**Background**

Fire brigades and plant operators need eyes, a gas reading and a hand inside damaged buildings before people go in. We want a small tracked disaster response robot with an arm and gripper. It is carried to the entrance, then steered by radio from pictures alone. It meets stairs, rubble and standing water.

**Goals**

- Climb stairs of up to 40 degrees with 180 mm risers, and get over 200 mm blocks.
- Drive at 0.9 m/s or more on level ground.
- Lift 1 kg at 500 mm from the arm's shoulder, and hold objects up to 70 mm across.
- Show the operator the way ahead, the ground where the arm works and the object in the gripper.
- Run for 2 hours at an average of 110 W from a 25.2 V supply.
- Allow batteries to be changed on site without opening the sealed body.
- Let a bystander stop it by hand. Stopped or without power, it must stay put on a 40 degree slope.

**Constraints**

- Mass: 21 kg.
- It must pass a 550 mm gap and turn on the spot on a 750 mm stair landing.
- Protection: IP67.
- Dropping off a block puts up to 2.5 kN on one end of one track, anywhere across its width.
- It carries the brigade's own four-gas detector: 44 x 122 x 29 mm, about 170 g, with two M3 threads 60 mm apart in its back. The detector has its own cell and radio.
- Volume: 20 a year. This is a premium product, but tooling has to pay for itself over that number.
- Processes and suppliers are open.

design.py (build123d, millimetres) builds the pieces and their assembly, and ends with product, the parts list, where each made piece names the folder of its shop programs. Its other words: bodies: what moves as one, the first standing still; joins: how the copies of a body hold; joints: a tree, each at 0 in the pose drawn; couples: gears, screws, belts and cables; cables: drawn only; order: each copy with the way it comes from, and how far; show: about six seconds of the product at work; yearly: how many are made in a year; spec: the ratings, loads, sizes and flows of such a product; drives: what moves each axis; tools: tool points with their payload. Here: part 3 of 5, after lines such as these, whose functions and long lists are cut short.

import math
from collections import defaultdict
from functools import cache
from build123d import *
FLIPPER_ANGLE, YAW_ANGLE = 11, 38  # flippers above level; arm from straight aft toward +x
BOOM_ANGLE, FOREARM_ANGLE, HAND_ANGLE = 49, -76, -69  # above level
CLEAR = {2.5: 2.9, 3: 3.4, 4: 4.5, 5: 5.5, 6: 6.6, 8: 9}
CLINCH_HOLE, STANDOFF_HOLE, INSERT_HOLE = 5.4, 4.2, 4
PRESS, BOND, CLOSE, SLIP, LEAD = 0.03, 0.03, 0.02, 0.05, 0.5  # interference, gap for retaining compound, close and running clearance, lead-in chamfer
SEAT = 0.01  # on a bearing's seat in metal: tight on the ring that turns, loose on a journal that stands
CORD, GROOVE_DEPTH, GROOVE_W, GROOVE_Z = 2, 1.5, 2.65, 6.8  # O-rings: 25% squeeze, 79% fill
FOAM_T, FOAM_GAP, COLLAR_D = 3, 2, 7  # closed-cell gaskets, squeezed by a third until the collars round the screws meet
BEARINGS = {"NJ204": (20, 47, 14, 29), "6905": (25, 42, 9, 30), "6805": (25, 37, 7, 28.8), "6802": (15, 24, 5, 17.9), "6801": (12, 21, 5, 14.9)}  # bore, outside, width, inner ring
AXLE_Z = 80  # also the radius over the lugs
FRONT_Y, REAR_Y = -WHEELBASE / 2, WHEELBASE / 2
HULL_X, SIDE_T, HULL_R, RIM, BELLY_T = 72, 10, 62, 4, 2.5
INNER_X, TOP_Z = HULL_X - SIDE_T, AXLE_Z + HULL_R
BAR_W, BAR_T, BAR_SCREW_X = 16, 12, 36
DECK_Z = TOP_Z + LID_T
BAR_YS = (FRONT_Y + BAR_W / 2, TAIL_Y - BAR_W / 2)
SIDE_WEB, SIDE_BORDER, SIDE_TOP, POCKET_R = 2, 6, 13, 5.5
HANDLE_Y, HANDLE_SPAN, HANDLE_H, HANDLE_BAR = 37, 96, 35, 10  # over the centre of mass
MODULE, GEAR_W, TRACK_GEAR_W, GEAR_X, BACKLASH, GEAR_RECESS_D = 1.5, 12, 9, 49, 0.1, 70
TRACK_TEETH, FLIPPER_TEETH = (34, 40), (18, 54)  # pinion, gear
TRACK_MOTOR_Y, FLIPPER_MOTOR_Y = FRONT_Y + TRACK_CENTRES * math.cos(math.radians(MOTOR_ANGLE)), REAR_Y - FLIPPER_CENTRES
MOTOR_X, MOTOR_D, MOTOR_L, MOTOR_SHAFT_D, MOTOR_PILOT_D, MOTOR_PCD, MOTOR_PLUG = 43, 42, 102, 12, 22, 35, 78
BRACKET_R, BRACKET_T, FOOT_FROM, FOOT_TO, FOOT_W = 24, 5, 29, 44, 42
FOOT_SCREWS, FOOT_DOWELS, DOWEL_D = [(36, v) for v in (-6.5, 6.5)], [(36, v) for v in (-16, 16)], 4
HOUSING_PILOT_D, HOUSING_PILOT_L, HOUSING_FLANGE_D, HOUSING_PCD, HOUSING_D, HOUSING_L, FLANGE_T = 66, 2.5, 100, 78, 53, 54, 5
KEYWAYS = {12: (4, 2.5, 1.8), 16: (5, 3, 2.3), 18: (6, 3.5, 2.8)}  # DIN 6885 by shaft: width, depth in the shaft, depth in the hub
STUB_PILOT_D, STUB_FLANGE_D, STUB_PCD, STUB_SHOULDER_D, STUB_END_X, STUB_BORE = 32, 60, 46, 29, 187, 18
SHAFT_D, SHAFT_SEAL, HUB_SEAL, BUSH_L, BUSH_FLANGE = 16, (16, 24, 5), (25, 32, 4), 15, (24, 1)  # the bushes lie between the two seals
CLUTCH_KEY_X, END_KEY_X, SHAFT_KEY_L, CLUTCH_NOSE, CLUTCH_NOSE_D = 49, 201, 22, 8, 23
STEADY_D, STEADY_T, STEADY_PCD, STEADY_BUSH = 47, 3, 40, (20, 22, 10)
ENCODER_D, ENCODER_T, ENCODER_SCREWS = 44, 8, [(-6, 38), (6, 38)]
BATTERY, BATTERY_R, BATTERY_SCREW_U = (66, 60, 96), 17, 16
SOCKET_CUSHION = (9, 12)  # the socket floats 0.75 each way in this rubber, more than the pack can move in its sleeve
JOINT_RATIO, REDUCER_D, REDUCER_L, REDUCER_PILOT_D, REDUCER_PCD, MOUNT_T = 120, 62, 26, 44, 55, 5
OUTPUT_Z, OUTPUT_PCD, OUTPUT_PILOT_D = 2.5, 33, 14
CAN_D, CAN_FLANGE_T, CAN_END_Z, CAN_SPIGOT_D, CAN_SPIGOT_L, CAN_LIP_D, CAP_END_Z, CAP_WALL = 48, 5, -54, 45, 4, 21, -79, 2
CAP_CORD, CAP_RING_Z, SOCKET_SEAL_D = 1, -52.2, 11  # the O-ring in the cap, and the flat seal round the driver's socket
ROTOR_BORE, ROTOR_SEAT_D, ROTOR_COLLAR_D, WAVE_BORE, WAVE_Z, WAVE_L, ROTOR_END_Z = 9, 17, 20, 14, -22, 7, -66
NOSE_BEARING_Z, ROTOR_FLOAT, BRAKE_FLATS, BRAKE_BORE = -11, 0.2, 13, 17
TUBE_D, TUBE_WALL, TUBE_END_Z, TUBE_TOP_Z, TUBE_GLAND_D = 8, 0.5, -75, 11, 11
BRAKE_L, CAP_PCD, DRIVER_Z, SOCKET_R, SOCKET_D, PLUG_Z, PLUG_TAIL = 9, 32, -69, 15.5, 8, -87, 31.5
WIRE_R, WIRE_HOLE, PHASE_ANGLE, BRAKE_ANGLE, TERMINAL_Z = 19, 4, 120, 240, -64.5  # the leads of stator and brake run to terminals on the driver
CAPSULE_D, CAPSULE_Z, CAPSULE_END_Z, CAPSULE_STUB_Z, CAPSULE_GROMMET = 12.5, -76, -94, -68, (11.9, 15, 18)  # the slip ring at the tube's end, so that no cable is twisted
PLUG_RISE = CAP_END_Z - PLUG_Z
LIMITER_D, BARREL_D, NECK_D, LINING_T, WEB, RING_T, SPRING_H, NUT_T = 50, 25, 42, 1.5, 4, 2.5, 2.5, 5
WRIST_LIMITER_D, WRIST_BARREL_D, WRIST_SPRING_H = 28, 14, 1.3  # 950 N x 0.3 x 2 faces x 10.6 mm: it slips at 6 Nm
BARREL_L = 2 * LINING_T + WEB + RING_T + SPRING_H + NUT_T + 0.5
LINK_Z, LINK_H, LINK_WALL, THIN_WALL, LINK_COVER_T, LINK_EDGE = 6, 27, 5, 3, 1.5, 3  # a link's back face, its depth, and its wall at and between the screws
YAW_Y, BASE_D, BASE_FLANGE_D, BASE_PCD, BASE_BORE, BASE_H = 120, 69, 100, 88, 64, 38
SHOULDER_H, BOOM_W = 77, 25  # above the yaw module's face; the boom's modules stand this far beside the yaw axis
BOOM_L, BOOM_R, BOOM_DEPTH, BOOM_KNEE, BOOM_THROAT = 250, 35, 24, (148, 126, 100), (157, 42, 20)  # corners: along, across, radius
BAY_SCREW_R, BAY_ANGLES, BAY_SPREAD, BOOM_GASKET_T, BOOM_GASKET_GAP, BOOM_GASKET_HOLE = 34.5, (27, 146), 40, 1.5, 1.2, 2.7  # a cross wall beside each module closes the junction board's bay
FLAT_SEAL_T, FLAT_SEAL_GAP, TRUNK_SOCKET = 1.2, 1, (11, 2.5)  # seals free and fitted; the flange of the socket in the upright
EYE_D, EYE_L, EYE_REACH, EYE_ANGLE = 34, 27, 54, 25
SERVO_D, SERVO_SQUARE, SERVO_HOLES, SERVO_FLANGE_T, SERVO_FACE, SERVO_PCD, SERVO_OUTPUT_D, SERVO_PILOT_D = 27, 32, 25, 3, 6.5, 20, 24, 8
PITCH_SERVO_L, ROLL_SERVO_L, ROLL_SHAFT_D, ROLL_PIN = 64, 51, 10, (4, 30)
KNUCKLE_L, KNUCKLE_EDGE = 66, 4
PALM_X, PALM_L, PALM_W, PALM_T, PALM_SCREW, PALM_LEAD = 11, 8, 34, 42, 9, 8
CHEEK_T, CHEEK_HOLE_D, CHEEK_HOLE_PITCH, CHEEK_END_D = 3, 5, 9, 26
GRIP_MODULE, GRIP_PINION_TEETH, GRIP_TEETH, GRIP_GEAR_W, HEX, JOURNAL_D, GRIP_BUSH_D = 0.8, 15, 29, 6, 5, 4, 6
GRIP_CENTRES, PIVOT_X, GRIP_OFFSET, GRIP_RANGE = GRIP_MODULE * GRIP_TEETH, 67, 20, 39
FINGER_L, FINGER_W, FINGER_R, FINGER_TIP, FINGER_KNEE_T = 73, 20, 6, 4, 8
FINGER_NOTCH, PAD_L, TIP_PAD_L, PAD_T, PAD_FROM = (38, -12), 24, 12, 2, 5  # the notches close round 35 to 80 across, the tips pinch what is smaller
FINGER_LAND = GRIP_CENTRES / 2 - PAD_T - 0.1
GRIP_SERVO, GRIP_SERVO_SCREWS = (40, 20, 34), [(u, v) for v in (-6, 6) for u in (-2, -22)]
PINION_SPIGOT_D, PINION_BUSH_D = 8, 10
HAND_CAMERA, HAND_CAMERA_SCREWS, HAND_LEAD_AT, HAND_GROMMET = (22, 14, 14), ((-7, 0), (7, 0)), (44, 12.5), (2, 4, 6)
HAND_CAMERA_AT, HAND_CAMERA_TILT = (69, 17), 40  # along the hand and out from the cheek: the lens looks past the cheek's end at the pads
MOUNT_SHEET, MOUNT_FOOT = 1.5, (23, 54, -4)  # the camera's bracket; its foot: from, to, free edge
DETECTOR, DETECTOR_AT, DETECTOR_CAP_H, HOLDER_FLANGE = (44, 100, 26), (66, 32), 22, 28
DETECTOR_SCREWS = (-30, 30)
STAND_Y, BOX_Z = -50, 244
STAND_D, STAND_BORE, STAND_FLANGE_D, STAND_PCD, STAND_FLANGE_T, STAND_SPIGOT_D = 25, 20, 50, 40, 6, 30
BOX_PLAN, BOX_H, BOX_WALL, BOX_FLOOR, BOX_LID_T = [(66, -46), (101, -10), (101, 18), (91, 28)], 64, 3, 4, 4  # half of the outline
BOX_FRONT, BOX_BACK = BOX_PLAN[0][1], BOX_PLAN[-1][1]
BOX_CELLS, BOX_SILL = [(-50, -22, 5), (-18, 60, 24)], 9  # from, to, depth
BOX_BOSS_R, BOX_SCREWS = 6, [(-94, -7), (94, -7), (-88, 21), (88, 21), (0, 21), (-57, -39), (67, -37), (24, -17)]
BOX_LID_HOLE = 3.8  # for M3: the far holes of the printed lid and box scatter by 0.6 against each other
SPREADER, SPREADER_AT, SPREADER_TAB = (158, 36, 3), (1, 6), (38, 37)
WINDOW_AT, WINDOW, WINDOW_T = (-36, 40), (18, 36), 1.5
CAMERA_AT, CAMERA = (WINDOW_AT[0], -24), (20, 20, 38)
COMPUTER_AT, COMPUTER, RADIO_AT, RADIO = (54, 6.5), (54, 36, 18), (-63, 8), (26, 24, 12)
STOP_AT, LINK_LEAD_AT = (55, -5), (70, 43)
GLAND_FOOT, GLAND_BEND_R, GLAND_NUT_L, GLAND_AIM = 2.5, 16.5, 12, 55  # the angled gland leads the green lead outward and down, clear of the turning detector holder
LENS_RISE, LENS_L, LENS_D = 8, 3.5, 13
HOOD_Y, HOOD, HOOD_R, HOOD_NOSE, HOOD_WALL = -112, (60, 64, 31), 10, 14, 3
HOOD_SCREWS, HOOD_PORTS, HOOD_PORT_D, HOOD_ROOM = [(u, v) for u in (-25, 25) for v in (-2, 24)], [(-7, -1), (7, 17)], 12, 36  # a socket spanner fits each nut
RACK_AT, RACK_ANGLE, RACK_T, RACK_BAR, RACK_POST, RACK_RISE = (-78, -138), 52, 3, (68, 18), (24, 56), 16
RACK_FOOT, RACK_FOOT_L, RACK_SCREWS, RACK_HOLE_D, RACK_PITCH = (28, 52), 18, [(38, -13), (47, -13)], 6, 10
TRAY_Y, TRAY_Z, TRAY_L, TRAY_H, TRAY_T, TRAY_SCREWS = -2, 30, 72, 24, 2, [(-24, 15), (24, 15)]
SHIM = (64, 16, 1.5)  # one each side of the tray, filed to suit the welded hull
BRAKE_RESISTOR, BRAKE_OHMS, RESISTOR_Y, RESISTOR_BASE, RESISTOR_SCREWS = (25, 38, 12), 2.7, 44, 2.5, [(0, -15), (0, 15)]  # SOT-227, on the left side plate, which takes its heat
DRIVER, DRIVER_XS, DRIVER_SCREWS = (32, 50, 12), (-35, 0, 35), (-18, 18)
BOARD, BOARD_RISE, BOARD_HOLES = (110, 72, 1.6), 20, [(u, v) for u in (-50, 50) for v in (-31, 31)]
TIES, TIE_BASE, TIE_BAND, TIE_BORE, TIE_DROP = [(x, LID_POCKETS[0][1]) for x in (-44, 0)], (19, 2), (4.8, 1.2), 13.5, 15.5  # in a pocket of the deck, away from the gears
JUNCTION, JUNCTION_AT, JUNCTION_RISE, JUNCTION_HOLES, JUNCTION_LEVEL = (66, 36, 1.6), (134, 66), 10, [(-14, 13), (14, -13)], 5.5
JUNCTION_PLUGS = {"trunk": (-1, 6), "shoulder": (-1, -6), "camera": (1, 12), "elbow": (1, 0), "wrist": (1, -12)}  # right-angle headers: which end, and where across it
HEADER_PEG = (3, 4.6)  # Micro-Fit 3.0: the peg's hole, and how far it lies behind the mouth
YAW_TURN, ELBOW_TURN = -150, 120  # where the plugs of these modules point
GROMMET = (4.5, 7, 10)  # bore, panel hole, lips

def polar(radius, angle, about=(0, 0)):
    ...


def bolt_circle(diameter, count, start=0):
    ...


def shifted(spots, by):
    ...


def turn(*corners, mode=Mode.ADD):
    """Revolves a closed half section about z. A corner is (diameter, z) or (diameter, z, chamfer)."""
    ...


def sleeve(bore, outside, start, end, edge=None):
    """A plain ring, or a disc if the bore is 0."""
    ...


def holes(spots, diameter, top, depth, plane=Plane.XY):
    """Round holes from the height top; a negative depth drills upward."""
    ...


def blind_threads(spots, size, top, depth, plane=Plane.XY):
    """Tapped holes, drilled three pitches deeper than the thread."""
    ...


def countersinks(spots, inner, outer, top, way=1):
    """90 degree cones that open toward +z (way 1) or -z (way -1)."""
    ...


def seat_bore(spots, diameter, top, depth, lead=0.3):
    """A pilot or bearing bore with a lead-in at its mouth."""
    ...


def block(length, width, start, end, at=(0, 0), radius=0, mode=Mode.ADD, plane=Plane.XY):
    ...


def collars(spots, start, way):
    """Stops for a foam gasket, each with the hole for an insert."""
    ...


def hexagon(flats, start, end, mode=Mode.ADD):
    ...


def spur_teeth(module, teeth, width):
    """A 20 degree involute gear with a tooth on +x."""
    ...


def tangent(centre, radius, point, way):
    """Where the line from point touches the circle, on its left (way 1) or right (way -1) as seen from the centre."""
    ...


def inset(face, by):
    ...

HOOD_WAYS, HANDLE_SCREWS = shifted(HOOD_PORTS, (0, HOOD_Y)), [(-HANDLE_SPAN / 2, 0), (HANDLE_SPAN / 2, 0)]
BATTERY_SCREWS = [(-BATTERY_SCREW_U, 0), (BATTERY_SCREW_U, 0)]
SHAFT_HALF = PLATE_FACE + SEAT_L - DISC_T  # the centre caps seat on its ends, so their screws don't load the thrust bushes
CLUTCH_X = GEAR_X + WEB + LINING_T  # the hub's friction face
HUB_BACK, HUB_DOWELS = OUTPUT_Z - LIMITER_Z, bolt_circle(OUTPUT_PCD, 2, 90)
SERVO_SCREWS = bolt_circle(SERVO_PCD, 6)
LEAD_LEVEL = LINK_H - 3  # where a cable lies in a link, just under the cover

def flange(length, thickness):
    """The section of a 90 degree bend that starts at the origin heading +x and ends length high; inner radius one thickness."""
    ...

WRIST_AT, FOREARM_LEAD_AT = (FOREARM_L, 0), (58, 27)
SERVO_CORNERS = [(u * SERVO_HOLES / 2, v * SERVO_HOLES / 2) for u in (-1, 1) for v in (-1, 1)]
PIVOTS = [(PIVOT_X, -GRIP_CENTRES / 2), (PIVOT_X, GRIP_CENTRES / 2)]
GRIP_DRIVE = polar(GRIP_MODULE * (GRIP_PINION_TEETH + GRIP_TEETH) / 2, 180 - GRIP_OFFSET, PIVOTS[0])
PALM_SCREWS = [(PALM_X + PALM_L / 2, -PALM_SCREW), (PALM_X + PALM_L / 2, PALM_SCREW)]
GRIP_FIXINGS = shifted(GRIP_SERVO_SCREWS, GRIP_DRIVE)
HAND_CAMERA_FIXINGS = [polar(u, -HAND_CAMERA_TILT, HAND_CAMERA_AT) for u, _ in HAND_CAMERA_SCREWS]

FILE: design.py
MOUNT_BEND = HAND_CAMERA[2] / 2 - MOUNT_SHEET  # so that the camera lies in the middle of the hand


@cache
def make_palm():
    """It is pinned on the roll servo's shaft; z = 0 faces the slip ring."""
    with BuildPart() as palm:
        block(PALM_T, PALM_W, 0, PALM_L)
        holes([(0, 0)], ROLL_SHAFT_D, PALM_L, PALM_L)
        holes([(PALM_LEAD, 0)], CLEAR[3], PALM_L, PALM_L)  # the gripper's lead
        holes([(0, PALM_L / 2)], ROLL_PIN[0] - PRESS, PALM_W / 2, PALM_W, Plane.XZ)
        for way in (1, -1):
            blind_threads([(v, u - PALM_X) for u, v in PALM_SCREWS], 3, way * PALM_T / 2, way * 6, Plane.YZ)
    return palm.part


def cheek(*extra):
    """Its near end covers the slip ring, its far end the gears."""
    with BuildPart() as plate:
        block(PIVOT_X, PALM_W, 0, CHEEK_T, (PIVOT_X / 2, 0), 3)
        with BuildSketch():
            with Locations((PIVOT_X, 0)):
                SlotCenterToCenter(GRIP_CENTRES, CHEEK_END_D, rotation=90)
        extrude(amount=CHEEK_T)
        holes(PALM_SCREWS, CLEAR[3], CHEEK_T, CHEEK_T)
        holes(PIVOTS, GRIP_BUSH_D, CHEEK_T, CHEEK_T)
        for spots, diameter in extra:
            holes(spots, diameter, CHEEK_T, CHEEK_T)
    return plate.part


@cache
def make_perforated_cheek():
    grid = [(PALM_SCREWS[0][0] + CHEEK_HOLE_PITCH * k, CHEEK_HOLE_PITCH * row) for k in range(-1, 4) for row in (-1, 0, 1)]
    return cheek(([spot for spot in grid if spot not in PALM_SCREWS], CHEEK_HOLE_D), ([GRIP_DRIVE], PINION_BUSH_D))


@cache
def make_servo_cheek():
    return cheek((GRIP_FIXINGS, CLEAR[3]), ([HAND_LEAD_AT], HAND_GROMMET[1]))


def camera_wing():
    """The upright part of the camera's bracket: x along the hand, y out from the cheek."""
    (start, end, _), root, radius = MOUNT_FOOT, 2 * MOUNT_SHEET, HAND_CAMERA[1] / 2 - 1
    with BuildSketch() as wing:
        with BuildLine():
            ends = tangent(HAND_CAMERA_FIXINGS[1], radius, (end, root), 1), tangent(HAND_CAMERA_FIXINGS[0], radius, (start, root + 2), -1)
            Polyline(ends[1], (start, root + 2), (start, root), (end, root), ends[0])
            Polyline(ends[0], *HAND_CAMERA_FIXINGS[::-1], ends[1])
        make_face()
        with Locations(HAND_CAMERA_AT):
            SlotCenterToCenter(math.dist(*HAND_CAMERA_FIXINGS), 2 * radius, rotation=-HAND_CAMERA_TILT)
        with Locations(*HAND_CAMERA_FIXINGS, HAND_CAMERA_AT):
            Circle(CLEAR[3] / 2, mode=Mode.SUBTRACT)
    return wing.sketch


@cache
def make_camera_bracket():
    """z = 0 lies on the outside of the servo cheek, under two of the servo's screws; y runs against the hand's."""
    start, end, edge = MOUNT_FOOT
    with BuildPart() as bracket:
        block(end - start, MOUNT_BEND - edge, 0, MOUNT_SHEET, ((start + end) / 2, -(MOUNT_BEND + edge) / 2))
        with BuildSketch(Plane((end, -MOUNT_BEND, 0), x_dir=(0, -1, 0), z_dir=(-1, 0, 0))):
            add(flange(2 * MOUNT_SHEET + 1, MOUNT_SHEET))
        extrude(amount=end - start)
        with BuildSketch(Plane.XZ.offset(HAND_CAMERA[2] / 2)):
            add(camera_wing())
        extrude(amount=MOUNT_SHEET, dir=(0, -1, 0))
        holes([(u, -v) for u, v in GRIP_FIXINGS[2:]], CLEAR[3], MOUNT_SHEET, MOUNT_SHEET)
    return bracket.part


@cache
def make_finger_shaft():
    half, journal = PALM_T / 2 - 0.1, JOURNAL_D - SLIP
    with BuildPart() as shaft:
        hexagon(HEX, -half, half)
        sleeve(0, journal, -PALM_T / 2 - CHEEK_T, PALM_T / 2 + CHEEK_T, 0.3)
    return shaft.part


@cache
def make_finger_gear():
    with BuildPart() as gear:
        spur_teeth(GRIP_MODULE, GRIP_TEETH, GRIP_GEAR_W)
        hexagon(HEX + SLIP, 0, GRIP_GEAR_W, Mode.SUBTRACT)
    return gear.part


@cache
def make_gripper_pinion():
    """Its spigot runs in the perforated cheek, which takes the 320 N tooth load off the servo."""
    spigot, length = PINION_SPIGOT_D - SLIP, PALM_T + CHEEK_T - GRIP_SERVO[2] - 1
    with BuildPart() as gear:
        spur_teeth(GRIP_MODULE, GRIP_PINION_TEETH, GRIP_GEAR_W)
        turn((0, GRIP_GEAR_W), (spigot, GRIP_GEAR_W), (spigot, length, 0.3), (0, length))
        hexagon(HEX + SLIP, 0, length, Mode.SUBTRACT)
    return gear.part


FINGER_ROOT, FINGER_HOOK = tangent((0, 0), FINGER_R, FINGER_NOTCH, 1), (FINGER_L - TIP_PAD_L, FINGER_LAND)


@cache
def make_finger():
    """Hooked: toward +y it has a V notch and, at the tip, a flat land."""
    knee = (FINGER_NOTCH[0], FINGER_NOTCH[1] - FINGER_KNEE_T)
    with BuildPart() as finger:
        with BuildSketch():
            with BuildLine():
                back = tangent((0, 0), FINGER_R, knee, -1)
                FilletPolyline(back, knee, (FINGER_L, FINGER_LAND - FINGER_TIP), radius=2 * POCKET_R)
                Polyline((FINGER_L, FINGER_LAND - FINGER_TIP), (FINGER_L, FINGER_LAND), FINGER_HOOK)
                FilletPolyline(FINGER_HOOK, FINGER_NOTCH, FINGER_ROOT, radius=POCKET_R)
                ThreePointArc(FINGER_ROOT, (-FINGER_R, 0), back)
            make_face()
        extrude(amount=FINGER_W / 2, both=True)
        hexagon(HEX + SLIP, -FINGER_W / 2, FINGER_W / 2, Mode.SUBTRACT)
        holes([polar(reach, -23) for reach in (10, 18, 26)], 5, FINGER_W / 2, FINGER_W)
    return finger.part


@cache
def make_finger_pad(length=PAD_L):
    with BuildPart() as pad:
        block(length, FINGER_W, 0, PAD_T, radius=2)
    return pad.part


def make_tip_pad():
    return make_finger_pad(TIP_PAD_L)

# ================================================================ Sensor box and deck fittings
STAND_H = BOX_Z - DECK_Z


@cache
def make_stand():
    """Its spigot passes through the box's floor and meets the heat spreader."""
    neck = STAND_H - STAND_FLANGE_T
    with BuildPart() as stand:
        turn((STAND_BORE, 0, LEAD), (STAND_FLANGE_D, 0), (STAND_FLANGE_D, STAND_FLANGE_T), (STAND_D, STAND_FLANGE_T), (STAND_D, neck), (STAND_FLANGE_D, neck), (STAND_FLANGE_D, STAND_H),
             (STAND_SPIGOT_D, STAND_H), (STAND_SPIGOT_D, STAND_H + BOX_FLOOR, LEAD), (STAND_BORE, STAND_H + BOX_FLOOR, LEAD))
        holes(bolt_circle(STAND_PCD, 4, 45), 4, STAND_FLANGE_T, STAND_FLANGE_T)
        holes(bolt_circle(STAND_PCD, 4, 45), 4, STAND_H, STAND_FLANGE_T)
    return stand.part


def box_outline():
    with BuildSketch() as outline:
        Polygon(*BOX_PLAN, *[(-u, v) for u, v in BOX_PLAN[::-1]], align=None)
        fillet(outline.vertices(), 6)
    return outline.sketch.face()


MODULE_SCREWS = shifted([(-20, 0), (20, 0)], COMPUTER_AT) + shifted([(-8, 0), (8, 0)], RADIO_AT)
CAMERA_SCREWS, CAMERA_Z = shifted([(-5, 0), (5, 0)], CAMERA_AT), WINDOW_AT[1] - CAMERA[2] / 2
WINDOW_PLANE = Plane.XZ.offset(-BOX_FRONT - BOX_CELLS[0][2])


def box_cells(wall=0):
    """The two hooded cells in the front, seen from above."""
    with BuildSketch() as cells:
        for start, end, depth in BOX_CELLS:
            with Locations(((start + end) / 2, BOX_FRONT)):
                RectangleRounded(end - start + 2 * wall, 2 * (depth + wall), 2)
    return cells.sketch


def box_room():
    with BuildSketch() as room:
        add(inset(box_outline(), BOX_WALL))
        add(box_cells(BOX_WALL), mode=Mode.SUBTRACT)
        with Locations(*BOX_SCREWS):
            Circle(BOX_BOSS_R, mode=Mode.SUBTRACT)
    return room.faces().sort_by(SortBy.AREA)[-1]


@cache
def make_sensor_box():
    with BuildPart() as box:
        extrude(box_outline(), amount=BOX_H)
        chamfer(box.edges().group_by(Axis.Z)[0], 3)
        for hollow, floor in ((box_room(), BOX_FLOOR), (box_cells(), BOX_SILL)):
            extrude(hollow.moved(Pos(0, 0, floor)), amount=BOX_H, dir=(0, 0, 1), mode=Mode.SUBTRACT)
        for margin, depth in ((0.4, WINDOW_T), (-4, BOX_WALL)):
            with BuildSketch(WINDOW_PLANE):
                with Locations(WINDOW_AT):
                    SlotOverall(WINDOW[1] + margin, WINDOW[0] + margin, rotation=90)
            extrude(amount=-depth, mode=Mode.SUBTRACT)
        block(*CAMERA[:2], BOX_FLOOR, CAMERA_Z, CAMERA_AT)
        holes(CAMERA_SCREWS, CLEAR[3], CAMERA_Z, CAMERA_Z)
        holes(bolt_circle(STAND_PCD, 4, 45), CLEAR[4], BOX_FLOOR, BOX_FLOOR)
        holes([(0, 0)], STAND_SPIGOT_D + 0.4, BOX_FLOOR, BOX_FLOOR)
        holes([LINK_LEAD_AT], 12.4, -BOX_BACK, -BOX_WALL, Plane.XZ)  # M12 gland
        collars(BOX_SCREWS, BOX_H, 1)
    return box.part


@cache
def make_heat_spreader():
    """It carries computer and radio, leads their heat into the stand, and backs the floor against a blow on the stop button."""
    thickness = SPREADER[2]
    with BuildPart() as plate:
        block(*SPREADER[:2], 0, thickness, SPREADER_AT, 3)
        block(*SPREADER_TAB, 0, thickness, radius=2)
        holes(BOX_SCREWS, 2 * BOX_BOSS_R + 1, thickness, thickness)
        holes(bolt_circle(STAND_PCD, 4, 45), CLEAR[4], thickness, thickness)
        holes([(0, 0)], GROMMET[1], thickness, thickness)
        holes(MODULE_SCREWS, CLEAR[3], thickness, thickness)
        countersinks(MODULE_SCREWS, CLEAR[3], 2.24 * 3, 0, -1)
    return plate.part


@cache
def make_sensor_lid():
    with BuildPart() as lid:
        extrude(box_outline(), amount=BOX_LID_T)
        chamfer(lid.edges().group_by(Axis.Z)[-1], 2)
        holes(BOX_SCREWS, BOX_LID_HOLE, BOX_LID_T, BOX_LID_T)
        holes([STOP_AT], 16.4, BOX_LID_T, BOX_LID_T)
    return lid.part


@cache
def make_sensor_gasket():
    with BuildPart() as gasket:
        with BuildSketch():
            add(box_outline())
            add(box_room(), mode=Mode.SUBTRACT)
            add(box_cells(), mode=Mode.SUBTRACT)
        extrude(amount=FOAM_T)
        holes(BOX_SCREWS, COLLAR_D + 0.4, FOAM_T, FOAM_T)
    return gasket.part


@cache
def make_window():
    with BuildPart() as window:
        with BuildSketch():
            SlotOverall(WINDOW[1], WINDOW[0], rotation=90)
        extrude(amount=WINDOW_T)
    return window.part


def hood_room(height):
    block(HOOD_ROOM, HOOD[1] - HOOD_NOSE - HOOD_WALL, 0, height, (0, (HOOD_NOSE - HOOD_WALL) / 2), mode=Mode.SUBTRACT)


@cache
def make_switch_hood():
    """The rounded hump on the nose; the main switch and the charging socket are in its top, clear of the sensor box."""
    width, length, height = HOOD
    with BuildPart() as hood:
        block(width, length, 0, height)
        fillet(hood.edges().filter_by(Axis.Y).group_by(Axis.Z)[-1], HOOD_R)
        fillet([edge for edge in hood.faces().sort_by(Axis.Y)[0].edges() if edge.center().Z > 0], 3)
        block(width - 14, height - 12, length / 2 - 2.5, length / 2, (0, height / 2 - 1), 7, Mode.SUBTRACT, Plane.XZ)
        block(20, 12, length / 2 - 2.5, length / 2, (0, height / 2 - 1), 5, plane=Plane.XZ)
        hood_room(height - HOOD_WALL)
        holes(HOOD_PORTS, HOOD_PORT_D + 0.4, height, HOOD_WALL)
        collars(HOOD_SCREWS, 0, -1)
    return hood.part


@cache
def make_hood_gasket():
    """It starts at the lid's front edge."""
    start, end = FRONT_Y - HOOD_Y, HOOD[1] / 2
    with BuildPart() as gasket:
        block(HOOD[0], end - start, 0, FOAM_T, (0, (start + end) / 2))
        hood_room(FOAM_T)
        holes(HOOD_SCREWS, COLLAR_D + 0.4, FOAM_T, FOAM_T)
    return gasket.part


def rack_face():
    """The upright part of the perforated bracket: an inverted T on a leg."""
    with BuildSketch() as face:
        with Locations((0, RACK_RISE)):
            Rectangle(*RACK_BAR, align=(Align.CENTER, Align.MIN))
            Rectangle(*RACK_POST, align=(Align.CENTER, Align.MIN))
        with Locations((RACK_FOOT[0], 2 * RACK_T)):
            Rectangle(RACK_FOOT[1] - RACK_FOOT[0], RACK_RISE + RACK_BAR[1] - 2 * RACK_T, align=Align.MIN)
        fillet([corner for corner in face.vertices() if corner.Y > 2 * RACK_T + 1], 3)
        row = RACK_RISE + RACK_BAR[1] / 2
        with Locations(*[(RACK_PITCH * (k - 2.5), row) for k in range(7)], *[(u * RACK_PITCH / 2, row + RACK_PITCH * k) for u in (-1, 1) for k in range(1, 5)]):
            Circle(RACK_HOLE_D / 2, mode=Mode.SUBTRACT)
    return face.sketch


@cache
def make_perforated_bracket():
    """y = 0 is the back of the upright part; the foot points to -y."""
    with BuildPart() as rack:
        with BuildSketch(Plane.XZ):
            add(rack_face())
        extrude(amount=RACK_T)
        with BuildSketch(Plane((RACK_FOOT[0], 0, 2 * RACK_T), x_dir=(0, 0, -1), z_dir=(-1, 0, 0))):
            add(flange(RACK_FOOT_L, RACK_T))
        extrude(amount=RACK_FOOT[1] - RACK_FOOT[0], dir=(1, 0, 0))
        holes(RACK_SCREWS, CLEAR[3], RACK_T, RACK_T)
    return rack.part


# ================================================================ Electronics
TRAY_W = 2 * (INNER_X - SHIM[2])
DRIVER_FIXINGS = [(u, v) for u in DRIVER_XS for v in DRIVER_SCREWS]


@cache
def make_tray():
    with BuildPart() as tray:
        block(TRAY_W, 2 * TRAY_H, -TRAY_L / 2, TRAY_L / 2, (0, TRAY_H), 2 * TRAY_T, plane=Plane.XZ)
        block(TRAY_W - 2 * TRAY_T, 2 * (TRAY_H - TRAY_T), -TRAY_L / 2, TRAY_L / 2, (0, TRAY_H), TRAY_T, Mode.SUBTRACT, Plane.XZ)
        block(TRAY_W, TRAY_L, TRAY_H, 2 * TRAY_H, mode=Mode.SUBTRACT)
        holes(TRAY_SCREWS, CLINCH_HOLE, TRAY_W / 2, TRAY_W, Plane.YZ)
        holes(DRIVER_FIXINGS, CLEAR[3], TRAY_T, TRAY_T)
        holes(BOARD_HOLES, STANDOFF_HOLE, TRAY_T, TRAY_T)
    return tray.part


@cache
def make_tray_shim():
    """Its slots drop over the tray's screws."""
    length, height, thickness = SHIM
    with BuildPart() as shim:
        block(length, height, 0, thickness, radius=1)
        with BuildSketch():
            with Locations(*[(u, -height / 2) for u, _ in TRAY_SCREWS]):
                SlotCenterToCenter(height, CLEAR[4], rotation=90)
        extrude(amount=thickness, mode=Mode.SUBTRACT)
    return shim.part


def bare_board(size, fixings, pegs=()):
    with BuildPart() as board:
        block(*size[:2], 0, size[2], radius=2)
        holes(fixings, 3.2, size[2], size[2])
        if pegs:
            holes(pegs, HEADER_PEG[0], size[2], size[2])
    return board.part


@cache
def make_power_board():
    return bare_board(BOARD, BOARD_HOLES)


@cache
def make_junction_board():
    return bare_board(JUNCTION, JUNCTION_HOLES, [(end * (JUNCTION[0] / 2 - HEADER_PEG[1]), v) for end, v in JUNCTION_PLUGS.values()])


# ================================================================ Bought parts
@cache
def make_screw(size, length):
    """ISO 4762"""
    with BuildPart() as screw:
        head = {2.5: 4.5, 3: 5.5, 4: 7, 5: 8.5, 6: 10, 8: 13}[size]
        turn((0, -length), (size, -length, 0.1 * size), (size, 0), (head, 0), (head, size, 0.1 * size), (0, size))
        hexagon({2.5: 2, 3: 2.5, 4: 3, 5: 4, 6: 5, 8: 6}[size], 0.45 * size, size, Mode.SUBTRACT)
    return screw.part


@cache
def make_button_screw(size, length):
    """ISO 7380"""
    head, height = {2.5: 4.7, 3: 5.7, 4: 7.6, 5: 9.5, 6: 10.5}[size], 0.55 * size
    with BuildPart() as screw:
        turn((0, -length), (size, -length, 0.1 * size), (size, 0), (head, 0), (head, 0.15 * height), (0.9 * head, 0.4 * height), (0.8 * size, height), (0, height))
        hexagon({2.5: 1.5, 3: 2, 4: 2.5, 5: 3, 6: 4}[size], 0.3 * height, height, Mode.SUBTRACT)
    return screw.part


@cache
def make_flange_screw(size, length):
    """ISO 7380-2: the flange spreads the load on plastics."""
    flange, height = {4: 9.4, 5: 11.8}[size], 0.55 * size
    with BuildPart() as screw:
        turn((0, -length), (size, -length, 0.1 * size), (size, 0), (flange, 0), (flange, 0.2 * size), (1.75 * size, 0.2 * size), (0.8 * size, height), (0, height))
        hexagon({4: 2.5, 5: 3}[size], 0.3 * height, height, Mode.SUBTRACT)
    return screw.part


def make_sealing_screw(size, length):
    """The sizes of ISO 4762; the O-ring in a groove under its head is left out"""
    return make_screw(size, length)


@cache
def make_o_ring(bore, cord=CORD):
    """For a pilot in this bore."""
    with BuildPart() as ring:
        Torus(bore / 2 - GROOVE_DEPTH * cord / CORD + cord / 2, cord / 2)
    return ring.part


@cache
def make_hex_bolt(size, length, flats, height):
    """ISO 4017"""
    with BuildPart() as bolt:
        turn((0, -length), (size, -length, 0.1 * size), (size, 0), (0, 0))
        hexagon(flats, 0, height)
    return bolt.part


@cache
def make_flush_screw(size, length):
    """ISO 10642"""
    with BuildPart() as screw:
        turn((0, -length), (size, -length, 0.1 * size), (size, -0.62 * size), (2.24 * size, 0), (0, 0))
        hexagon({3: 2, 4: 2.5, 5: 3}[size], -0.4 * size, 0, Mode.SUBTRACT)
    return screw.part


@cache
def make_ring(bore, outside, start, end):
    """Washers, spacers, dowels, linings, bushes, magnet rings and bearing rings."""
    with BuildPart() as ring:
        sleeve(bore, outside, start, end)
    return ring.part


def make_inner_ring(name):
    bore, _, width, split = BEARINGS[name]
    return make_ring(bore, split, 0, width)


def make_outer_ring(name):
    _, outside, width, split = BEARINGS[name]
    return make_ring(split + 0.2, outside, 0, width)


@cache
def make_stepped(*corners):
    """Clinch nuts, flanged bushes, grommets, glands, sockets and buttons, by their half section."""
    with BuildPart() as part:
        turn(*corners)
    return part.part


def make_clinch_nut():
    return make_stepped((4, -0.9), (CLINCH_HOLE, -0.9), (CLINCH_HOLE, 0), (7.9, 0), (7.9, 2), (4, 2))


def make_flanged_bush():
    return make_stepped((SHAFT_D, -BUSH_L), (STUB_BORE + 1.5 * PRESS, -BUSH_L), (STUB_BORE + 1.5 * PRESS, 0), (BUSH_FLANGE[0], 0), BUSH_FLANGE, (SHAFT_D, BUSH_FLANGE[1]))


def make_lip_seal(bore, outside, width):
    """Drawn free: the rubber jacket is over size, the lip under size."""
    lip, jacket = bore - 0.5, outside + 0.25
    return make_stepped((lip, 0), (jacket, 0), (jacket, width), (outside - 3, width), (outside - 3, 2), (bore + 2, 2), (bore + 2, width - 1), (lip, width - 1))


def make_grommet(panel, bore, hole=GROMMET[1], lip=GROMMET[2]):
    """It closes on what passes through it."""
    return make_stepped((bore, -panel - 1), (lip, -panel - 1), (lip, -panel), (hole, -panel), (hole, 0), (lip, 0), (lip - 2, 2), (bore, 2))


def make_cable_bush(length):
    bore, hole, lip = GROMMET
    return make_stepped((bore, -length), (hole - SLIP, -length, 0.3), (hole - SLIP, 0), (lip, 0), (lip, 1), (bore, 1))


def make_gland():
    return make_stepped((5.5, -8), (12, -8), (12, 0), (16.7, 0), (16.7, 17), (12, 22), (5.5, 22))


def make_angled_gland():
    """z = 0 is the wall; the lead leaves along x."""
    nut = make_stepped((5.5, 0), (16.7, 0), (16.7, GLAND_NUT_L, 2), (5.5, GLAND_NUT_L))
    with BuildPart() as gland:
        turn((5.5, -8), (12, -8, 1), (12, 0), (16.7, 0), (16.7, GLAND_FOOT), (5.5, GLAND_FOOT))
        with BuildSketch(Plane.XY.offset(GLAND_FOOT)):
            Circle(12 / 2)
            Circle(5.5 / 2, mode=Mode.SUBTRACT)
        revolve(axis=Axis((GLAND_BEND_R, 0, GLAND_FOOT), (0, 1, 0)), revolution_arc=90)
        add(Pos(GLAND_BEND_R, 0, GLAND_FOOT + GLAND_BEND_R) * Rot(0, 90, 0) * nut)
    return gland.part


def make_cable_tie():
    """z = 0 is the bonded face of its mount; the leads pass along y."""
    (side, thickness), (width, band) = TIE_BASE, TIE_BAND
    with BuildPart() as tie:
        block(side, side, 0, thickness, radius=2)
        block(side / 2, side / 2, thickness, TIE_DROP - TIE_BORE / 2 - band / 2)
        with BuildSketch(Plane.XZ):
            with Locations((0, TIE_DROP)):
                Circle(TIE_BORE / 2 + band)
                Circle(TIE_BORE / 2, mode=Mode.SUBTRACT)
        extrude(amount=width / 2, both=True)
    return tie.part


def make_vent():
    return make_stepped((0, -6), (12, -6), (12, 0), (17, 0), (17, 6, 1.5), (0, 6))


def make_battery_socket():
    return make_stepped((SOCKET_CUSHION[1], -SIDE_T), (16, -SIDE_T), (16, 0), (22, 0), (22, 3), (SOCKET_CUSHION[1], 3))


def make_socket_insert():
    neck = SOCKET_CUSHION[0]
    return make_stepped((0, -16), (12, -16), (12, -SIDE_T - 0.5), (neck, -SIDE_T - 0.5), (neck, 3.5), (14, 3.5), (14, 18, 1.5), (0, 18))


def make_capsule_stator():
    bore, floor, end = TUBE_D - 2 * TUBE_WALL + 0.1, CAPSULE_END_Z + 3, CAPSULE_END_Z - PLUG_RISE + 2
    return make_stepped((0, end), (SOCKET_D, end), (SOCKET_D, CAPSULE_END_Z), (CAPSULE_D, CAPSULE_END_Z), (CAPSULE_D, CAPSULE_Z, LEAD), (bore, CAPSULE_Z), (bore, floor), (0, floor))


def make_trunk_socket():
    """z = 0 is flush with the upright's back."""
    (collar, thickness), end = TRUNK_SOCKET, LEAD_LEVEL - 2
    return make_stepped((0, 0), (collar, 0), (collar, thickness), (SOCKET_D, thickness), (SOCKET_D, end), (0, end))


def make_blind_standoff():
    return make_stepped((0, 0), (STANDOFF_HOLE, 0), (STANDOFF_HOLE, JUNCTION_RISE), (3, JUNCTION_RISE), (3, 3.5), (0, 3.5))


def make_panel_part():
    return make_stepped((0, -16), (HOOD_PORT_D - 2, -16), (HOOD_PORT_D - 2, -8), (HOOD_PORT_D, -8), (HOOD_PORT_D, 0), (15, 0), (15, 2), (10, 2), (10, 5, 1), (0, 5))


def make_stop_button():
    return make_stepped((0, -26), (14, -26), (14, -14), (16, -14), (16, 0), (21, 0), (21, 4), (12, 4), (12, 10), (24, 10), (24, 20, 3), (0, 22))


def make_disc_spring(outside, bore, thickness, height):
    """Drawn as clamped; B50 is 3.4 high when free, B28 1.8."""
    return make_stepped((outside, 0), (outside, thickness), (bore, height), (bore, height - thickness))


@cache
def make_nut(size, flats, height):
    with BuildPart() as nut:
        hexagon(flats, 0, height)
        holes([(0, 0)], size, height, height)
    return nut.part


@cache
def make_brake_resistor():
    with BuildPart() as resistor:
        block(*BRAKE_RESISTOR[:2], 0, BRAKE_RESISTOR[2], radius=3)
        holes(RESISTOR_SCREWS, CLEAR[4], RESISTOR_BASE, RESISTOR_BASE)
        for u, v in RESISTOR_SCREWS:
            block(7.8, 9, RESISTOR_BASE, BRAKE_RESISTOR[2], (u, v), mode=Mode.SUBTRACT)  # it keeps a nut from turning
    return resistor.part


@cache
def make_ring_nut(size, outside):
    with BuildPart() as nut:
        sleeve(size, outside, 0, NUT_T, LEAD)
        holes(bolt_circle((size + outside) / 2, 4, 45), 3, NUT_T, 3)
    return nut.part


@cache
def make_handle():
    """A bow of round bar, tapped in both feet."""
    with BuildPart() as handle:
        with BuildLine(Plane.XZ) as bow:
            FilletPolyline(*[(way * HANDLE_SPAN / 2, z) for way, z in ((-1, 0), (-1, HANDLE_H - HANDLE_BAR / 2), (1, HANDLE_H - HANDLE_BAR / 2), (1, 0))], radius=12)
        with BuildSketch():
            with Locations(HANDLE_SCREWS[0]):
                Circle(HANDLE_BAR / 2)
        sweep(path=bow.line)
        holes(HANDLE_SCREWS, 5, 0, -12)
    return handle.part


@cache
def make_circlip(inside, outside, thickness):
    with BuildPart() as clip:
        sleeve(inside, outside, 0, thickness)
        block(outside / 2, outside / 6, 0, thickness, (outside / 2, 0), mode=Mode.SUBTRACT)
    return clip.part


@cache
def make_key(width, length):
    with BuildPart() as key:
        with BuildSketch():
            SlotOverall(length, width)
        extrude(amount=width)
    return key.part


@cache
def make_gearmotor(head):
    """Planetary head of this length, motor, then brake and encoder; z = 0 is the mounting face and the plug points to +x."""
    with BuildPart() as motor:
        turn((0, -MOTOR_L), (36, -MOTOR_L, 1), (36, -84), (40, -84), (40, -head), (MOTOR_D, -head), (MOTOR_D, 0, LEAD), (MOTOR_PILOT_D - SLIP, 0), (MOTOR_PILOT_D - SLIP, 2),
             (MOTOR_SHAFT_D + 0.1, 2), (MOTOR_SHAFT_D + 0.1, -12), (0, -12))
        block(4, 9, -MOTOR_PLUG - 5, -MOTOR_PLUG + 5, (MOTOR_D / 2 - 1, 0))
        holes(bolt_circle(MOTOR_PCD, 4, 45), 4, 0, 8)
    return motor.part


@cache
def make_gearmotor_shaft(seat):
    """Keyed, and ordered to the length of its pinion's seat."""
    start = GEAR_X - MOTOR_X
    with BuildPart() as shaft:
        turn((0, -12), (MOTOR_SHAFT_D - BOND, -12), (MOTOR_SHAFT_D - BOND, start + seat, LEAD), (0, start + seat))
        block(4, 4 - CLOSE, start + LEAD, start + seat - LEAD, (MOTOR_SHAFT_D / 2 - 0.5, 0))
    return shaft.part


@cache
def make_shaft_encoder():
    with BuildPart() as encoder:
        sleeve(24.2, ENCODER_D, -ENCODER_T, 0)
        block(20, 24, -ENCODER_T, 0, (0, 31))
        holes(ENCODER_SCREWS, 3, 0, ENCODER_T)
    return encoder.part


@cache
def make_reducer_case():
    """Circular spline and the outer ring of the cross roller bearing."""
    with BuildPart() as case:
        turn((40, 2), (REDUCER_PILOT_D - SLIP, 2, 0.3), (REDUCER_PILOT_D - SLIP, 0), (REDUCER_D, 0), (REDUCER_D, -REDUCER_L), (CAN_D, -REDUCER_L), (CAN_D, 2 - REDUCER_L), (40, 2 - REDUCER_L),
             (40, -10), (47, -6.5), (40, -3))
        holes(bolt_circle(REDUCER_PCD, 6), CLEAR[3], 0, REDUCER_L)
    return case.part


@cache
def make_reducer_output():
    """Flexspline cup and the inner ring of the cross roller bearing, with seats for the input bearing and the cable tube's O-ring."""
    bore, top, (_, seat, width, _) = TUBE_D + 2 * SLIP, OUTPUT_Z + 2, BEARINGS["6801"]
    floor = NOSE_BEARING_Z + width
    with BuildPart() as output:
        turn((bore, top - GROOVE_W), (TUBE_GLAND_D, top - GROOVE_W), (TUBE_GLAND_D, top), (OUTPUT_PILOT_D - SLIP, top, 0.3), (OUTPUT_PILOT_D - SLIP, OUTPUT_Z), (39.9, OUTPUT_Z), (39.9, -3.05), (46.8, -6.5),
             (39.9, -9.95), (39.9, WAVE_Z - 1), (38.7, WAVE_Z - 1), (38.7, NOSE_BEARING_Z), (seat - SEAT, NOSE_BEARING_Z, 0.3), (seat - SEAT, floor), (seat - 3, floor), (seat - 3, floor + 0.5), (bore, floor + 0.5))
        holes(bolt_circle(OUTPUT_PCD, 6), 3, OUTPUT_Z, 7)
        holes(HUB_DOWELS, DOWEL_D - PRESS, OUTPUT_Z, 7)
    return output.part


@cache
def make_brake():
    """One notch passes the stator's lead; its own leaves by the other."""
    with BuildPart() as brake:
        turn((26, CAN_END_Z), (40, CAN_END_Z), (40, CAN_END_Z - BRAKE_L), (BRAKE_BORE, CAN_END_Z - BRAKE_L), (BRAKE_BORE, CAN_END_Z - 3), (26, CAN_END_Z - 3))
        holes(bolt_circle(CAP_PCD, 3, 60), CLEAR[2.5], CAN_END_Z, BRAKE_L)
        holes([polar(WIRE_R, PHASE_ANGLE)], WIRE_HOLE + 1, CAN_END_Z, BRAKE_L)
        holes([polar(WIRE_R, BRAKE_ANGLE)], WIRE_HOLE, CAN_END_Z - 3, BRAKE_L)
    return brake.part


@cache
def make_brake_disc():
    start, end = CAN_END_Z - 2.8, CAN_END_Z - 0.2
    with BuildPart() as disc:
        sleeve(BEARINGS["6802"][0] + SLIP, 25.6, start, end)
        for way in (1, -1):
            block(10, 2, start, end, (0, way * ((BRAKE_FLATS + SLIP) / 2 + 1)))
    return disc.part


@cache
def make_joint_driver():
    """A round board on three pillars, with a reading head on each side, terminals for stator and brake, and an M8 socket that passes through the cap on a flat seal."""
    floor = CAP_END_Z + CAP_WALL
    with BuildPart() as driver:
        sleeve(BRAKE_BORE, 42, DRIVER_Z, DRIVER_Z + 1.6)
        with BuildSketch(Plane.XY.offset(floor)):
            with Locations(*bolt_circle(CAP_PCD, 3, 60)):
                Circle(2.5)
        extrude(amount=CAN_END_Z - BRAKE_L - floor)
        with BuildSketch(Plane.XY.offset(DRIVER_Z)):
            with Locations((SOCKET_R, 0)):
                Circle(SOCKET_D / 2)
        extrude(amount=PLUG_Z + 2 - DRIVER_Z)
        with BuildSketch(Plane.XY.offset(floor + FLAT_SEAL_GAP)):
            with Locations((SOCKET_R, 0)):
                Circle(SOCKET_SEAL_D / 2)
        extrude(amount=1.5)
        for angle in (PHASE_ANGLE, BRAKE_ANGLE):
            block(4.5, 8, DRIVER_Z - 1.5, TERMINAL_Z, (WIRE_R - 0.75, 0), plane=Plane.XY.rotated((0, 0, angle)))
        block(4, 4, TUBE_END_Z, TERMINAL_Z + 0.5, (-BRAKE_BORE / 2 - 2, 0))
        holes(bolt_circle(CAP_PCD, 3, 60), CLEAR[2.5], floor, floor)
    return driver.part


@cache
def make_driver_plug():
    """An angled M8 plug; its lead leaves toward +x."""
    with BuildPart() as plug:
        with Locations((SOCKET_R, 0, PLUG_Z - 5)):
            Cylinder(5, CAP_END_Z - 0.5 - PLUG_Z + 5, align=(Align.CENTER, Align.CENTER, Align.MIN))
        with BuildSketch(Plane.YZ.offset(SOCKET_R)):
            with Locations((0, PLUG_Z)):
                Circle(3.5)
        extrude(amount=PLUG_TAIL - SOCKET_R)
        holes([(SOCKET_R, 0)], SOCKET_D, CAP_END_Z, CAP_END_Z - PLUG_Z - 1.5)
    return plug.part


@cache
def make_wrist_servo(length, output):
    """z = 0 is under its square flange."""
    with BuildPart() as servo:
        sleeve(0, SERVO_D - SLIP, -length, 0, LEAD)
        block(SERVO_SQUARE, SERVO_SQUARE, 0, SERVO_FLANGE_T, radius=KNUCKLE_EDGE)
        holes([(0, 0)], output + 0.1, SERVO_FLANGE_T, 8)
        holes(SERVO_CORNERS, CLEAR[2.5], SERVO_FLANGE_T, SERVO_FLANGE_T)
    return servo.part


@cache
def make_wrist_flange():
    with BuildPart() as output:
        turn((0, SERVO_FLANGE_T - 8), (SERVO_OUTPUT_D, SERVO_FLANGE_T - 8), (SERVO_OUTPUT_D, SERVO_FACE), (SERVO_PILOT_D - SLIP, SERVO_FACE), (SERVO_PILOT_D - SLIP, SERVO_FACE + 2, 0.3), (0, SERVO_FACE + 2))
        holes(SERVO_SCREWS, 2.5, SERVO_FACE, 6)
    return output.part


@cache
def make_roll_shaft():
    """Ordered with the hole for the palm's pin."""
    palm = SERVO_FACE + PALM_X
    with BuildPart() as shaft:
        sleeve(0, ROLL_SHAFT_D - CLOSE, SERVO_FLANGE_T - 8, palm + PALM_L, 0.3)
        holes([(0, palm + PALM_L / 2)], ROLL_PIN[0] + CLOSE, ROLL_SHAFT_D, 2 * ROLL_SHAFT_D, Plane.XZ)
    return shaft.part


@cache
def make_grip_servo():
    """Its shaft stands on the origin."""
    length, width, height = GRIP_SERVO
    with BuildPart() as servo:
        block(length, width, 0, height, ((width - length) / 2, 0), 2)
        holes([(0, 0)], 6.1, height, 6)
        holes(GRIP_SERVO_SCREWS, 3, 0, -6)
    return servo.part


@cache
def make_grip_shaft():
    height = GRIP_SERVO[2]
    with BuildPart() as shaft:
        sleeve(0, 6, height - 6, height + 1)
        hexagon(HEX, height + 1, height + 1 + GRIP_GEAR_W)
    return shaft.part


@cache
def make_case(size, radius, fixings, thread):
    """A closed unit that stands on z = 0, with tapped holes in its underside."""
    with BuildPart() as case:
        block(*size[:2], 0, size[2], radius=radius)
        holes(fixings, thread, 0, -2 * thread)
    return case.part


@cache
def make_battery():
    """z = 0 lies on the hatch; the socket enters its far end."""
    with BuildPart() as battery:
        add(make_case(BATTERY, BATTERY_R, tuple(BATTERY_SCREWS), 4))
        chamfer(battery.edges().group_by(Axis.Z)[-1], 2)
        seat_bore([(0, 0)], 14.1, BATTERY[2], 12, 1.5)
    return battery.part


@cache
def make_camera():
    """The lens and, under it, the lamp look toward -y."""
    with BuildPart() as camera:
        add(make_case(CAMERA, 2, ((-5, 0), (5, 0)), 3))
        with BuildSketch(Plane.XZ.offset(CAMERA[1] / 2)):
            with Locations((0, CAMERA[2] / 2 + LENS_RISE), (0, CAMERA[2] / 2 - LENS_RISE)):
                Circle(LENS_D / 2)
        extrude(amount=LENS_L)
    return camera.part


@cache
def make_hand_camera():
    """It looks toward +x."""
    with BuildPart() as camera:
        add(make_case(HAND_CAMERA, 2, HAND_CAMERA_SCREWS, 3))
        holes([(0, HAND_CAMERA[2] / 2)], 8, HAND_CAMERA[0] / 2, 1, Plane.YZ)
    return camera.part


@cache
def make_overview_camera():
    with BuildPart() as camera:
        sleeve(0, EYE_D, 0, EYE_L)
        fillet(camera.edges().group_by(Axis.Z)[-1], 10)
        holes([(0, 12)], 10, EYE_D / 2, 2, Plane.YZ)
        holes([(0, -10), (0, 10)], 3, 0, -6)
    return camera.part


@cache
def make_detector():
    width, height, depth = DETECTOR
    with BuildPart() as detector:
        add(make_case(DETECTOR, 6, tuple((0, v) for v in DETECTOR_SCREWS), 3))
        fillet(detector.edges().group_by(Axis.Z)[-1], 3)
        fillet(detector.faces().filter_by(Plane.XY).sort_by(Axis.Z)[0].outer_wire().edges(), 2)
        block(width - 16, 52, depth - 1, depth, (0, 2), 3, Mode.SUBTRACT)
        holes([(-9, -36), (9, -36)], 9, depth, 1)
    return detector.part


@cache
def make_detector_display():
    with BuildPart() as display:
        block(DETECTOR[0] - 16, 52, DETECTOR[2] - 1, DETECTOR[2], (0, 2), 3)
    return display.part


@cache
def make_detector_cap():
    with BuildPart() as cap:
        block(DETECTOR[0], DETECTOR_CAP_H, 0, DETECTOR[2] + 3, (0, (DETECTOR[1] + DETECTOR_CAP_H) / 2), 4)
        fillet(cap.edges().group_by(Axis.Z)[0] + cap.edges().group_by(Axis.Z)[-1], 2)
    return cap.part


# ================================================================ Layout: where each copy stands, what it moves with, and when it goes in
places, bodies, joins, joints, couples, drives = defaultdict(list), defaultdict(list, hull=[]), [], [], [], []
FLIP = Rot(180, 0, 0)


def up(z, turned=0):
    return Pos(0, 0, z) * Rot(0, 0, turned)


def point(frame, x=0, y=0, z=0):
    return [round(v, 3) for v in (frame * Pos(x, y, z)).position]


def heading(frame, x=0, y=0, z=1):
    return [round(v, 5) for v in (frame * Pos(x, y, z)).position - frame.position]


def last(name):
    return f"{name}-{len(places[name])}"


def put(name, body, *frames):
    copies = []
    for frame in frames:
        places[name].append(frame)
        copies.append(last(name))
    bodies[body] += copies
    return copies


def slide(copies, frame, travel):
    """A step of assembly: the copies come along the frame's z, from its + side if travel is positive."""
    return {"put": copies, "from": heading(frame, z=math.copysign(1, travel)), "travel": abs(travel)}


def fit(name, body, frame, travel=20, spots=((0, 0),), **held):
    """Puts a piece in, once at each spot; held names the piece it is joined to, as in press="Axle housing"."""
    copies = put(name, body, *[frame * Pos(u, v) for u, v in spots])
    joins.extend([copy, last(other), how] for how, other in held.items() for copy in copies)
    return slide(copies, frame, travel)


def screws(kind, size, length, body, frame, spots=((0, 0),), flipped=False):
    name, turned = f"{kind} M{size}x{length}", FLIP if flipped else Pos()
    return slide(put(name, body, *[frame * Pos(u, v) * turned for u, v in spots]), frame * turned, length + 1)


def bearing(name, frame, inner_body, outer_body, travel):
    return slide(put(f"Inner ring {name}", inner_body, frame) + put(f"Outer ring {name}", outer_body, frame), frame, travel)


def join(how, *pairs):
    joins.extend([last(first), last(second), how] for first, second in pairs)


def group(name, steps, frame, travel):
    """Built aside, then put in as one."""
    return [{"group": name, "steps": steps}, slide([f"@{name}"], frame, travel)]


def hinge(name, on, moves, frame, span=None, way=1):
    joints.append({"name": name, "type": "hinge", "on": on, "moves": moves, "at": point(frame), "axis": heading(frame, z=way), **({"range": span} if span else {})})


def drive(joint, fixed, moving, rated, peak, speed, brake=True):
    drives.append({"joint": joint, "by": [last(fixed), last(moving)], "rated": rated, "peak": peak, "speed": speed, "brake": brake})


def meshed(teeth, toward, turned=0):
    """How far a pinion is turned that stands at the angle toward from its gear."""
    return toward + 180 + 180 / teeth[0] + (toward - turned) * teeth[1] / teeth[0]


def across(side, y, z=AXLE_Z):
    """z points outward and x aft; the left side's frames hang upside down."""
    return Plane((0, y, z), x_dir=(0, 1, 0), z_dir=(side, 0, 0)).location


def upright(side, y, z=AXLE_Z):
    return across(side, y, z) * Rot(0, 0, 90 - 90 * side)


def flipper_frame(side):
    return across(side, REAR_Y) * Rot(0, 0, side * FLIPPER_ANGLE)


SIDES = {1: "right", -1: "left"}
FLOOR, DECK = Pos(), up(DECK_Z)
YAW = Pos(0, YAW_Y, DECK_Z + BASE_H)

TURRET = YAW * Rot(0, 0, 90 - YAW_ANGLE)
SHOULDER = TURRET * Pos(0, -BOOM_W, SHOULDER_H) * Rot(90, 0, 0)
BOOM = SHOULDER * Rot(0, 0, BOOM_ANGLE)
FOREARM = BOOM * Pos(BOOM_L, 0) * Rot(0, 0, FOREARM_ANGLE - BOOM_ANGLE)
KNUCKLE = FOREARM * Pos(*WRIST_AT, OUTPUT_Z - SERVO_FACE - SERVO_SQUARE / 2) * Rot(0, 0, HAND_ANGLE - FOREARM_ANGLE)
ROLL = KNUCKLE * Pos(KNUCKLE_L, 0) * Rot(0, 90, 0)
HAND = KNUCKLE * Pos(KNUCKLE_L + SERVO_FACE, 0)
BOX = Pos(0, STAND_Y, BOX_Z)
BOX_GLAND = BOX * Pos(LINK_LEAD_AT[0], BOX_BACK, LINK_LEAD_AT[1]) * Rot(-90, 0, 0)
TRAY = Pos(0, TRAY_Y, TRAY_Z)
COVER_Z = -BOOM_DEPTH - BOOM_GASKET_GAP - LINK_COVER_T
JUNCTION_FRAME = BOOM * Pos(*JUNCTION_AT, COVER_Z + JUNCTION_RISE)
MODULES = {"yaw": ("hull", YAW * Rot(0, 0, YAW_TURN)), "shoulder": ("boom", BOOM), "elbow": ("boom", BOOM * Pos(BOOM_L, 0) * Rot(0, 0, ELBOW_TURN))}  # what carries the case, and where


def hull_weldment():
    """TIG fillets all round. The side plates and the gasket's rim are faced, bored and tapped afterwards, so that both stub axles lie in line."""
    steps = [fit("Belly", "hull", up(AXLE_Z - HULL_R + RIM))]
    steps += [fit(f"Side plate {name}", "hull", upright(side, 0) * up(INNER_X), weld="Belly") for side, name in SIDES.items()]
    for y in BAR_YS:
        steps.append(fit("Deck bar", "hull", Pos(0, y, TOP_Z - BAR_T), weld="Belly"))
        joins.extend([last("Deck bar"), last(f"Side plate {name}"), "weld"] for name in SIDES.values())
    return steps


def o_ring(bore, frame, pilot, body="hull", travel=-10):
    return fit(f"O-ring {bore - 2 * GROOVE_DEPTH:g}", body, frame, travel, snap=pilot)


def limiter(frame, body, link, wrist=False):
    """From the hub's friction face outward; link gives the steps that put the clamped piece on."""
    lining, ring, spring, nut = [("wrist " * wrist + name).capitalize() for name in ("friction lining", "pressure ring", "disc spring", "ring nut")]
    stack = frame * up(2 * LINING_T + WEB)
    return [fit(lining, body, frame, 25), *link, fit(lining, body, stack * up(-LINING_T), 30), fit(ring, body, stack, 30),
            fit(spring, body, stack * up(RING_T), 30), fit(nut, body, stack * up(RING_T + (WRIST_SPRING_H if wrist else SPRING_H)), 30)]


def gearmotor(name, kind, frame, turned, plug=0):
    return [slide(put(f"{kind} gearmotor", "hull", frame * Rot(0, 0, plug)) + put(f"{kind} gearmotor shaft", name, frame * Rot(0, 0, turned)), frame, -25),
            screws("Flush screw", 4, 12, "hull", frame * up(BRACKET_T), bolt_circle(MOTOR_PCD, 4, 45))]


def shaft_key(name, body, frame, shaft, middle, host):
    return fit(name, body, frame * Pos(shaft / 2 - KEYWAYS[shaft][1], 0, middle) * Rot(0, 90, 0), 8, press=host)


def stub_axle(side):
    """A thin guard over the shaft's keyway saves the seal's lip as it goes on."""
    rear = across(side, REAR_Y)
    stub = [fit("Stub axle", "hull", rear * up(INNER_X)), o_ring(STUB_PILOT_D, rear * up(INNER_X + GROOVE_Z), "Stub axle"),
            fit("Bush", "hull", rear * up(INNER_X + SHAFT_SEAL[2]), -22, press="Stub axle"),
            fit("Shaft seal", "hull", rear * up(INNER_X), -8, press="Stub axle"), fit("Flanged bush", "hull", rear * up(STUB_END_X), press="Stub axle")]
    return [*group(f"stub axle {SIDES[side]}", stub, rear, 160), screws("Screw", 5, 14, "hull", rear * up(HULL_X + FLANGE_T), bolt_circle(STUB_PCD, 4, 45))]


def flipper_drive():
    shaft, encoder = flipper_frame(1), upright(-1, REAR_Y) * up(INNER_X)
    clutch, motor = shaft * up(CLUTCH_X) * FLIP, across(1, FLIPPER_MOTOR_Y) * up(MOTOR_X, 180)
    turned, foot = meshed(FLIPPER_TEETH, 180, FLIPPER_ANGLE) - 180, motor * up(HULL_X - MOTOR_X)
    steps = [{"group": "flipper limiter", "steps": [fit("Clutch hub", "flippers", clutch), *limiter(clutch, "flippers", [fit("Flipper gear", "flippers", shaft * up(GEAR_X), -30)])]},
             {"put": ["@flipper limiter"], "path": [[0, -12, 0], [0, 0, 110]]},
             slide(put("Shaft encoder", "hull", encoder) + put("Shaft encoder ring", "flippers", encoder), FLOOR, 90),
             screws("Sealing screw", 3, 12, "hull", encoder * up(SIDE_T - 3.5), ENCODER_SCREWS)]
    steps += group("flipper shaft", [fit("Flipper shaft", "flippers", shaft), shaft_key("Shaft key", "flippers", shaft, SHAFT_D, CLUTCH_KEY_X, "Flipper shaft")], shaft, 2 * SHAFT_HALF)
    joins.append([last("Shaft encoder ring"), last("Flipper shaft"), "glue"])
    steps += [*stub_axle(1), *stub_axle(-1), fit("Set screw", "flippers", clutch * Pos(0, -(SHAFT_D - SLIP) / 2 - 4, BARREL_L + CLUTCH_NOSE / 2) * Rot(90, 0, 0), 6),
              {"group": "flipper motor", "steps": [fit("Motor bracket", "hull", motor), *gearmotor("flipper motor", "Flipper", motor, turned, -90)]},
              {"put": ["@flipper motor"], "path": [[0, -6, 0], [0, 0, 100]]},
              fit("Dowel", "hull", foot * up(-20), 21, FOOT_DOWELS, press="Side plate right"), screws("Sealing screw", 5, 14, "hull", foot * up(-5.5), FOOT_SCREWS)]
    steady = across(1, FLIPPER_MOTOR_Y) * up(INNER_X)
    cap = [fit("Steady cap", "hull", steady), fit("Steady bush", "hull", steady, -12, press="Steady cap"), o_ring(STUB_PILOT_D, steady * up(GROOVE_Z), "Steady cap")]
    steps += [slide(put("Flipper pinion", "flipper motor", motor * up(GEAR_X - MOTOR_X, turned)), steady, 26), *group("steady", cap, steady, 15),
              screws("Screw", 3, 8, "hull", steady * up(SIDE_T + STEADY_T), bolt_circle(STEADY_PCD, 4, 45))]
    join("glue", ("Flipper pinion", "Flipper gearmotor shaft"))
    hinge("flippers", "hull", "flippers", shaft, [-60 - FLIPPER_ANGLE, 170 - FLIPPER_ANGLE])
    hinge("flipper motor", "hull", "flipper motor", motor)
    couples.append({"follows": "flipper motor", "drive": "flippers", "ratio": -FLIPPER_TEETH[1] / FLIPPER_TEETH[0], "between": [last("Flipper pinion"), last("Flipper gear")]})
    drive("flippers", "Flipper gearmotor", "Flipper gearmotor shaft", 40, 48, 32)
    return steps
